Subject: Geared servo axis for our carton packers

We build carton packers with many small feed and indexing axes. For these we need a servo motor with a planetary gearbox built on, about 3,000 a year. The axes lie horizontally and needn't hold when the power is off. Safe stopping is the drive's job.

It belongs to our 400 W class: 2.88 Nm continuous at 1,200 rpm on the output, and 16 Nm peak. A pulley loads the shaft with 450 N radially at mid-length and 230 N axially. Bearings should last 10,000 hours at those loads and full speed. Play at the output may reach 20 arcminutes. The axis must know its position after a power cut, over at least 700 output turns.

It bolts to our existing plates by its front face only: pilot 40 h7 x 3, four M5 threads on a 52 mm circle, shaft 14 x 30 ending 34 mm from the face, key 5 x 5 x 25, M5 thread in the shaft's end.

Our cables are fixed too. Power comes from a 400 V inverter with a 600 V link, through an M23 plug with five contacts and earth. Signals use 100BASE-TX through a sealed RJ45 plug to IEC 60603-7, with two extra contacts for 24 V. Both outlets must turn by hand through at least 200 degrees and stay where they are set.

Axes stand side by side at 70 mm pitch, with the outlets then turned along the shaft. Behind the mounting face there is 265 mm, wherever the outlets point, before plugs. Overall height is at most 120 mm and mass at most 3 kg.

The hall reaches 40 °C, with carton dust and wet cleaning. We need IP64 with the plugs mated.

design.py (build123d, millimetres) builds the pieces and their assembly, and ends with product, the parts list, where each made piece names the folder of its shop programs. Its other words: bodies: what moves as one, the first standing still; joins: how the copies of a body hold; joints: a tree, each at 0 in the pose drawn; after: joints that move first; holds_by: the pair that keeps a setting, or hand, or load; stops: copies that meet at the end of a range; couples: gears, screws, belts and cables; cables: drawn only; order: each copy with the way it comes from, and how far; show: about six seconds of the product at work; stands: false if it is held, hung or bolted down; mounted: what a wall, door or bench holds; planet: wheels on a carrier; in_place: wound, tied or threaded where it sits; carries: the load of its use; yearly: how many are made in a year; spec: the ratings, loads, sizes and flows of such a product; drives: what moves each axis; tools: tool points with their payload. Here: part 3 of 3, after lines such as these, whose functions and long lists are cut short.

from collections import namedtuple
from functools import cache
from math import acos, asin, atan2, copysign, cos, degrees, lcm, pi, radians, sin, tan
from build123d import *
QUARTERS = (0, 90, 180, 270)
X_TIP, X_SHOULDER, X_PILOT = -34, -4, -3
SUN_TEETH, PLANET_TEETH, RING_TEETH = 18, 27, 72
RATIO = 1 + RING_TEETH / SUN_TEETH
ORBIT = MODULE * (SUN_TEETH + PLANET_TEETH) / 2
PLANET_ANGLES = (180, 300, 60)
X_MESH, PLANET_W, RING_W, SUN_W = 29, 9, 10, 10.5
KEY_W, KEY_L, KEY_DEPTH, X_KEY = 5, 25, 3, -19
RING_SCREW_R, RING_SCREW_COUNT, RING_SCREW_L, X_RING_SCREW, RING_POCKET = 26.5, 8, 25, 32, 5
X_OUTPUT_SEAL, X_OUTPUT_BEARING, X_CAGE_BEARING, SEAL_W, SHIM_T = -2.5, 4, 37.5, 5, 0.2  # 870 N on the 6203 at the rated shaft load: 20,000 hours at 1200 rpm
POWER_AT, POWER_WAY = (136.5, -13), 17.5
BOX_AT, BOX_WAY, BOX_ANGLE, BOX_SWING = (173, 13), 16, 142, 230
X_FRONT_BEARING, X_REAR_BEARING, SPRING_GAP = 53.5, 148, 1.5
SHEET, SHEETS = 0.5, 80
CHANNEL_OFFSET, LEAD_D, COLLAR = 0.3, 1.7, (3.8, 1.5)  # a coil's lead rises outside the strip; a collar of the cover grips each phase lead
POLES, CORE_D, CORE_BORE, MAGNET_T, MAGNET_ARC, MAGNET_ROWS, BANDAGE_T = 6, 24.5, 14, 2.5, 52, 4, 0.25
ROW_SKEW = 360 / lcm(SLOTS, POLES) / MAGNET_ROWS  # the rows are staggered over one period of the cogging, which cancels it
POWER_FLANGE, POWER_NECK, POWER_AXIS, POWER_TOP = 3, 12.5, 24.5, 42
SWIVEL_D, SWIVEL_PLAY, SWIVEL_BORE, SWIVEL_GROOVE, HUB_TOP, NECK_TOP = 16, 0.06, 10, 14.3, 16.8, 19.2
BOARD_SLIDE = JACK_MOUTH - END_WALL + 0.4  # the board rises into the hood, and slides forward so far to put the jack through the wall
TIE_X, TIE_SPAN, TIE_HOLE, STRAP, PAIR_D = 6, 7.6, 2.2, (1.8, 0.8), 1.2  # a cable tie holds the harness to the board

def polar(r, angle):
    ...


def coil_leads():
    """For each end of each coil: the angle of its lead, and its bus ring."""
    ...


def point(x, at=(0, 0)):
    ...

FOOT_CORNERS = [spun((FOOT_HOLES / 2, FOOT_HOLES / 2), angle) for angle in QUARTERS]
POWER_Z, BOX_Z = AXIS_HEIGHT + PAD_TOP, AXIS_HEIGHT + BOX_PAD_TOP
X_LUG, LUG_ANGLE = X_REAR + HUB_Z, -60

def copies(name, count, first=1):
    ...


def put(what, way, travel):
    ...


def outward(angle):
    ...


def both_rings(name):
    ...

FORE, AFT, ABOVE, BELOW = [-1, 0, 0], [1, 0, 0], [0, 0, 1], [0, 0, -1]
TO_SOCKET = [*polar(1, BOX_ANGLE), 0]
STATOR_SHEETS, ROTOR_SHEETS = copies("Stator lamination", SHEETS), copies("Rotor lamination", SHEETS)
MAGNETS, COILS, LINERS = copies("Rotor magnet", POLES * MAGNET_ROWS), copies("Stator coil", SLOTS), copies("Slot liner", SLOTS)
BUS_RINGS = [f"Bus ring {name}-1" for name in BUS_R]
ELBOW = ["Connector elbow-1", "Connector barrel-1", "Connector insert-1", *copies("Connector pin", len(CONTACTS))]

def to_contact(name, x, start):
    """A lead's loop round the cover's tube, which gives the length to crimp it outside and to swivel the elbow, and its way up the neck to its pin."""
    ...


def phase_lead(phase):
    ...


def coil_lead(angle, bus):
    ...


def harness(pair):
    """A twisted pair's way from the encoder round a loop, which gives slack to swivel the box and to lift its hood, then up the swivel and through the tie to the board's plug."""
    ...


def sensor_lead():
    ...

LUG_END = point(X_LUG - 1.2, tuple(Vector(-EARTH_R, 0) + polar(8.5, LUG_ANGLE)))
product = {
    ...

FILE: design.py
    "bodies": {
        "frame": ["Output flange-1"],
        "output": ["Carrier shaft-1", "Key-1", "Output bearing inner-1", "Carrier bearing inner-1", "Shim-1", "Output circlip-1", "Pin washer-1",
                   *copies("Planet pin", 3), *copies("Thrust washer", 6)],
        "rotor": ["Rotor shaft-1", "Sun pinion-1", *ROTOR_SHEETS, *MAGNETS, "Bandage-1", "Balance ring-1", "Front bearing inner-1", "Rear bearing inner-1", "Rotor circlip-1",
                  "Encoder hub-1", "Lock washer-2", "Encoder centre screw-1"],
        **{f"planet {k}": [f"Planet-{k}", f"Needle cage-{k}"] for k in (1, 2, 3)},  # a cage rolls at 0.6 of its planet's speed
        "elbow": ELBOW,
        "box": ["Box base-1", "Box hood-1", "Hood gasket-1", "Socket shroud-1", "Shroud gasket-1", "Interface board-1", "RJ45 jack-1", "Signal socket-1", "Signal plug-2", "Cable tie-1",
                *copies("Board screw", 2), *copies("Hood screw", 4), *copies("Shroud screw", 2)],
    },
    "joins": [
        ["Ring dowel-1", "Output flange-1", "press"], ["Stator pin-1", "Stator housing-1", "press"],
        ["Output seal-1", "Output flange-1", "press"], ["Input seal-1", "Front shield-1", "press"],
        ["Output bearing inner-1", "Carrier shaft-1", "press"], ["Carrier bearing inner-1", "Carrier shaft-1", "press"],
        ["Front bearing inner-1", "Rotor shaft-1", "press"], ["Rear bearing inner-1", "Rotor shaft-1", "press"],
        ["Flange circlip-1", "Output flange-1", "snap"], ["Output circlip-1", "Carrier shaft-1", "snap"], ["Shield circlip-1", "Rear shield-1", "snap"],
        ["Rotor circlip-1", "Rotor shaft-1", "snap"], ["Swivel circlip-1", "Box foot-1", "snap"], ["Swivel tolerance ring-1", "Box foot-1", "snap"], ["Cable bush-1", "Box foot-1", "snap"],
        ["Bearing wave spring-1", "Front shield-1", "press"],  # it only springs out against its bore
        ["Key-1", "Carrier shaft-1", "press"], ["Sun pinion-1", "Rotor shaft-1", "press"], ["Balance ring-1", "Rotor shaft-1", "press"],
        *[[pin, "Carrier shaft-1", "press"] for pin in copies("Planet pin", 3)],
        *[[sheet, "Stator housing-1", "press"] for sheet in STATOR_SHEETS],  # the housing is shrunk on at 180 C
        *[[sheet, "Rotor shaft-1", "press"] for sheet in ROTOR_SHEETS],
        *[[a, b, "glue"] for stack in (STATOR_SHEETS, ROTOR_SHEETS) for a, b in zip(stack, stack[1:])],  # dots of adhesive, laid on as the sheets are stacked
        *[[magnet, ROTOR_SHEETS[(2 * (k // POLES) + 1) * SHEETS // (2 * MAGNET_ROWS)], "glue"] for k, magnet in enumerate(MAGNETS)],
        *[["Bandage-1", magnet, "glue"] for magnet in MAGNETS],  # wound under tension, with its start stuck and its end welded
        # The impregnating resin bonds the wound stator
        ["End cap-1", STATOR_SHEETS[0], "glue"], ["End cap-2", STATOR_SHEETS[-1], "glue"], ["End turn tape-1", "End cap-1", "glue"], ["End turn tape-2", "End cap-2", "glue"],
        *[[liner, coil, "glue"] for liner, coil in zip(LINERS, COILS)],
        *[[coil, other, "glue"] for coil in COILS for other in ("End cap-1", "End cap-2", "Wiring ring-1")],
        ["Temperature sensor-1", LINERS[-1], "glue"], ["Wiring cover-1", "Wiring ring-1", "glue"],
        *[[ring, "Wiring ring-1", "glue"] for ring in BUS_RINGS],
        ["Signal plug-1", "Encoder body-1", "press"], ["Sensor plug-1", "Encoder body-1", "press"], ["Signal plug-2", "Signal socket-1", "press"],  # friction locks that pull apart by hand
        ["Cable tie-1", "Interface board-1", "tie"],
        ["RJ45 jack-1", "Interface board-1", "solder"], ["Signal socket-1", "Interface board-1", "solder"],
        ["Rating label-1", "Stator housing-1", "glue"], ["Warning label-1", "Rear shield-1", "glue"], ["Handling label-1", "Rear shield-1", "glue"],
    ],
    "joints": [
        {"name": "output", "type": "hinge", "on": "frame", "moves": "output", "at": point(X_OUTPUT_BEARING), "axis": AFT},
        {"name": "rotor", "type": "hinge", "on": "frame", "moves": "rotor", "at": point(X_FRONT_BEARING), "axis": AFT},
        *[{"name": f"planet {k}", "type": "hinge", "on": "output", "moves": f"planet {k}", "at": point(X_MESH, polar(ORBIT, angle)), "axis": AFT} for k, angle in enumerate(PLANET_ANGLES, 1)],
        {"name": "box swivel", "type": "hinge", "on": "frame", "moves": "box", "at": [*BOX_AT, BOX_Z + SWIVEL_GROOVE], "axis": ABOVE, "range": [-BOX_SWING, 0],
         "holds_by": ["Swivel tolerance ring-1", "Box base-1"]},  # 5 Nm of friction: 80 N at the shroud turns it; box and plug hang with 0.14 Nm at most
        {"name": "elbow swivel", "type": "hinge", "on": "frame", "moves": "elbow", "at": [*POWER_AT, POWER_Z + POWER_NECK], "axis": ABOVE, "range": [-100, 170],
         "after": {"box swivel": -BOX_ANGLE}, "holds_by": ["Connector flange-1", "Connector elbow-1"]},
    ],
    "stops": [{"joint": "box swivel", "at": end, "between": ["Box base-1", "Box foot-1"]} for end in (-BOX_SWING, 0)],
    "couples": [
        {"follows": "rotor", "drive": "output", "ratio": RATIO, "between": ["Sun pinion-1", "Planet-1"], "planet": True},
        *[{"follows": f"planet {k}", "drive": "output", "ratio": -RING_TEETH / PLANET_TEETH, "between": [f"Planet-{k}", "Ring housing-1"], "planet": True} for k in (1, 2, 3)],
    ],
    # 0.6 Nm rated at 6000 rpm and 3.4 Nm peak, through 5:1 at 96%; there is no brake
    "drives": [{"joint": "output", "by": ["Stator coil-1", "Rotor magnet-1"], "rated": 2.88, "peak": 16, "speed": 7200, "brake": False}],
    "tools": [{"on": "Carrier shaft-1", "at": point(X_KEY), "payload_kg": 45}],
    # Rails, and what hangs on them:
    #   Motor: U, V, W from the cabinet's inverter (600 V link; 1.4 A rated, 7.5 A peak) by the M23 pins and three 0.75 mm2 leads, crimped in the pins and welded in the bus rings' forks;
    #     each coil's ends are welded in a fork of its phase's ring and of the star ring N. The earth pin's lead ends on the rear shield's own screw.
    #   24 V, 0.1 A from the inverter by the RJ45 jack's two power contacts, fused on the board. The cable's screen reaches the hood by the jack's shell and both board screws.
    #   5 V, 0.1 A from a step-down converter on the board: the encoder, whose other two twisted pairs carry clock and data to the line drivers.
    #   3.3 V, 0.2 A from a second converter: controller, link chip, memory, line drivers, and the Pt1000's divider, which the fourth pair reaches by the encoder's two sockets.
    #     The Pt1000 and its lead have reinforced insulation from the winding.
    #   The stop button and the two channels that take the torque off belong to the inverter. There is no brake and no fan.
    "cables": [
        *[{"d": LEAD_D, "finish": f"{colour} plastic", "through": phase_lead(phase)} for phase, colour in (("U", "brown"), ("V", "black"), ("W", "grey"))],
        {"d": LEAD_D, "finish": "green plastic", "through": [["frame", LUG_END, outward(LUG_ANGLE)], *to_contact("PE", LUG_END[0] - 0.4, 240)]},
        *[{"d": 0.3, "finish": "copper", "through": coil_lead(*lead)} for lead in coil_leads()],
        *[{"d": PAIR_D, "finish": f"{colour} plastic", "through": harness(pair)} for pair, colour in enumerate(("red", "yellow", "blue", "white"))],
        {"d": 1.6, "finish": "white plastic", "through": sensor_lead()},
    ],
    "order": [
        {"put": ["Stator housing-1"]}, put("Stator pin-1", BELOW, 10),
        {"group": "stator", "steps": [
            {"put": STATOR_SHEETS[:1]}, *[put(sheet, AFT, 10) for sheet in STATOR_SHEETS[1:]],
            put(LINERS, AFT, 50), put("End cap-1", FORE, 10), put("End cap-2", AFT, 10),
            {"put": COILS, "in_place": "wound"}, {"put": copies("End turn tape", 2), "in_place": "wound"},
            put("Temperature sensor-1", AFT, 20), put("Wiring ring-1", AFT, 30), put(BUS_RINGS, AFT, 25), put("Wiring cover-1", AFT, 20)]},
        put("@stator", AFT, 65),
        {"group": "rear shield", "steps": [
            {"put": ["Rear shield-1"]}, put(both_rings("Rear bearing"), FORE, 50), put("Shield circlip-1", FORE, 45),
            put("Earth lug-1", FORE, 40), put("Lock washer-1", FORE, 40), put("Earth screw-1", FORE, 45), put("Housing O-ring-2", FORE, 10), put("Encoder O-ring-1", AFT, 10)]},
        put("@rear shield", AFT, 35),  # the power leads are drawn out of its pad, and the sensor's plug through its way, as it goes on
        {"group": "rotor", "steps": [
            {"put": ROTOR_SHEETS[:1]}, *[put(sheet, AFT, 10) for sheet in ROTOR_SHEETS[1:]], put("Rotor shaft-1", FORE, 105), put("Balance ring-1", AFT, 60),
            *[put(magnet, outward(360 * k / POLES + k // POLES * ROW_SKEW), 10) for k, magnet in enumerate(MAGNETS)],
            {"put": ["Bandage-1"], "in_place": "wound"}, put(both_rings("Front bearing"), FORE, 30),
            put("Sun pinion-1", FORE, 25)]},  # a tube under the rear journal's shoulder is the anvil, so no bearing takes the press
        put("@rotor", FORE, 115),
        put("Rotor circlip-1", AFT, 20),
        {"group": "front shield", "steps": [
            {"put": ["Front shield-1"]}, put("Input seal-1", AFT, 30), put("Bearing wave spring-1", AFT, 25), put("Housing O-ring-1", AFT, 10), put("Gearbox O-ring-1", FORE, 10)]},
        put("@front shield", FORE, 50),  # a thin fitting sleeve over the sun's teeth guards the seal's lip, and is drawn off forward
        put(copies("Tie screw", 4), AFT, 110),
        put(["Encoder body-1", "Encoder hub-1"], AFT, 20), put("Lock washer-2", AFT, 20), put("Encoder centre screw-1", AFT, 30), put(copies("Encoder screw", 2), AFT, 35),
        put(["Signal plug-1", "Sensor plug-1"], ABOVE, 40),
        put("Encoder housing-1", AFT, 35), put(copies("Housing screw", 2), AFT, 50),
        put(copies("Pad O-ring", 2), ABOVE, 10),
        put(["Connector flange-1", *ELBOW], ABOVE, 20),
        # A straight key reaches each of these screws with the elbow swivelled 45 degrees aside
        *[{"put": [f"Connector screw-{k}"], "path": [[0, 0, 8.5], [0, copysign(12, y), 0], [0, 0, 40]]} for k, (_, y) in enumerate(FOOT_CORNERS, 1)],

        put("Box foot-1", ABOVE, 50), put(copies("Foot screw", 4), ABOVE, 20), put("Swivel tolerance ring-1", ABOVE, 20), put("Swivel O-ring-1", ABOVE, 15),
        put("Box base-1", ABOVE, 45), put("Swivel circlip-1", ABOVE, 20), put("Cable bush-1", ABOVE, 25),  # the harness's plug comes up the neck before the bush goes in
        put("Hood gasket-1", ABOVE, 40),
        {"group": "hood", "steps": [
            {"put": ["Box hood-1"]},
            {"group": "board", "steps": [
                {"put": ["Interface board-1"]}, put("RJ45 jack-1", ABOVE, 10), put("Signal socket-1", BELOW, 10), put("Signal plug-2", [-way for way in TO_SOCKET], 5),
                {"put": ["Cable tie-1"], "in_place": "tied"}]},
            {"put": ["@board"], "path": [[*polar(-BOARD_SLIDE, BOX_ANGLE), 0], [0, 0, -35]]}, put(copies("Board screw", 2), BELOW, 25)]},
        put("@hood", ABOVE, 40), put(copies("Hood screw", 2), ABOVE, 45), put(copies("Hood screw", 2, 3), BELOW, 15),
        # The harness's slack is drawn back behind the encoder before the cover goes on
        {"group": "cover", "steps": [{"put": ["Rear cover-1"]}, put("Cover O-ring-1", FORE, 10)]},
        put("@cover", AFT, 15), put(copies("Cover screw", 4), AFT, 20),
        put("Shroud gasket-1", TO_SOCKET, 15), put("Socket shroud-1", TO_SOCKET, 15), put(copies("Shroud screw", 2), TO_SOCKET, 25),
        {"group": "gearbox", "steps": [
            {"put": ["Output flange-1"]}, put(both_rings("Output bearing"), AFT, 25), put("Flange circlip-1", AFT, 15), put("Ring dowel-1", AFT, 20), put("Flange O-ring-1", AFT, 15),
            {"group": "carrier", "steps": [
                {"put": ["Carrier shaft-1"]},
                *[step for k, angle in enumerate(PLANET_ANGLES, 1) for step in (
                    {"group": f"planet {k}", "steps": [  # grease keeps the washers in their recesses, where they shut the needles in
                        {"put": [f"Planet-{k}"]}, put(f"Needle cage-{k}", AFT, 12), put(f"Thrust washer-{2 * k - 1}", FORE, 5), put(f"Thrust washer-{2 * k}", AFT, 5)]},
                    put(f"@planet {k}", outward(angle), 20), put(f"Planet pin-{k}", AFT, 30))],
                put("Pin washer-1", AFT, 12), put(both_rings("Carrier bearing"), AFT, 12)]},
            put("@carrier", AFT, 65), put("Shim-1", FORE, 45), put("Output circlip-1", FORE, 45), put("Output seal-1", FORE, 45),
            put("Ring housing-1", AFT, 40), put(copies("Ring screw", RING_SCREW_COUNT), AFT, 45)]},  # the ring slips on by hand while the planets are felt into mesh
        put("@gearbox", FORE, 35),  # with its lifetime fill of grease, which is not drawn
        *[put(f"Barrel screw-{k}", outward(angle), 15) for k, angle in enumerate(QUARTERS, 1)],
        put("Key-1", outward(PLANET_ANGLES[0]), 10),
        put("Rating label-1", ABOVE, 5), put(["Warning label-1", "Handling label-1"], [0, -1, 0], 10),
    ],
    "show": [
        {"move": {"box swivel": -BOX_ANGLE}, "seconds": 0.8}, {"move": {"elbow swivel": 140}, "seconds": 0.6},
        {"move": {"elbow swivel": 0}, "seconds": 0.6}, {"move": {"box swivel": 0}, "seconds": 0.8},
        {"move": {"output": 90}, "seconds": 0.6}, {"move": {"output": -90}, "seconds": 0.8}, {"move": {"output": 720}, "seconds": 2.5, "steady": True},
    ],
    "stands": False,
    "mounted": ["Output flange-1"],
    "carries": [{"on": ["Carrier shaft-1"], "newtons": 450}],
    "spec": {
        "grams": 2650,  # an estimate: 1.8 kg of motor and 0.85 kg for a gearbox of the 60 mm class
        "size": [232, None, 108.5],
        "mates": [["Output flange-1", "PCD 52"], ["Carrier shaft-1", "M5"]],
        "volts": 400, "watts": 400, "ip": 64,
        "loads": [{"on": "Carrier shaft-1", "newtons": 450, "way": BELOW, "at": point(X_KEY)}, {"on": "Carrier shaft-1", "newtons": 230, "way": AFT, "at": point(X_TIP)},
                  {"joint": "output", "newton_metres": 16}],
    },
}
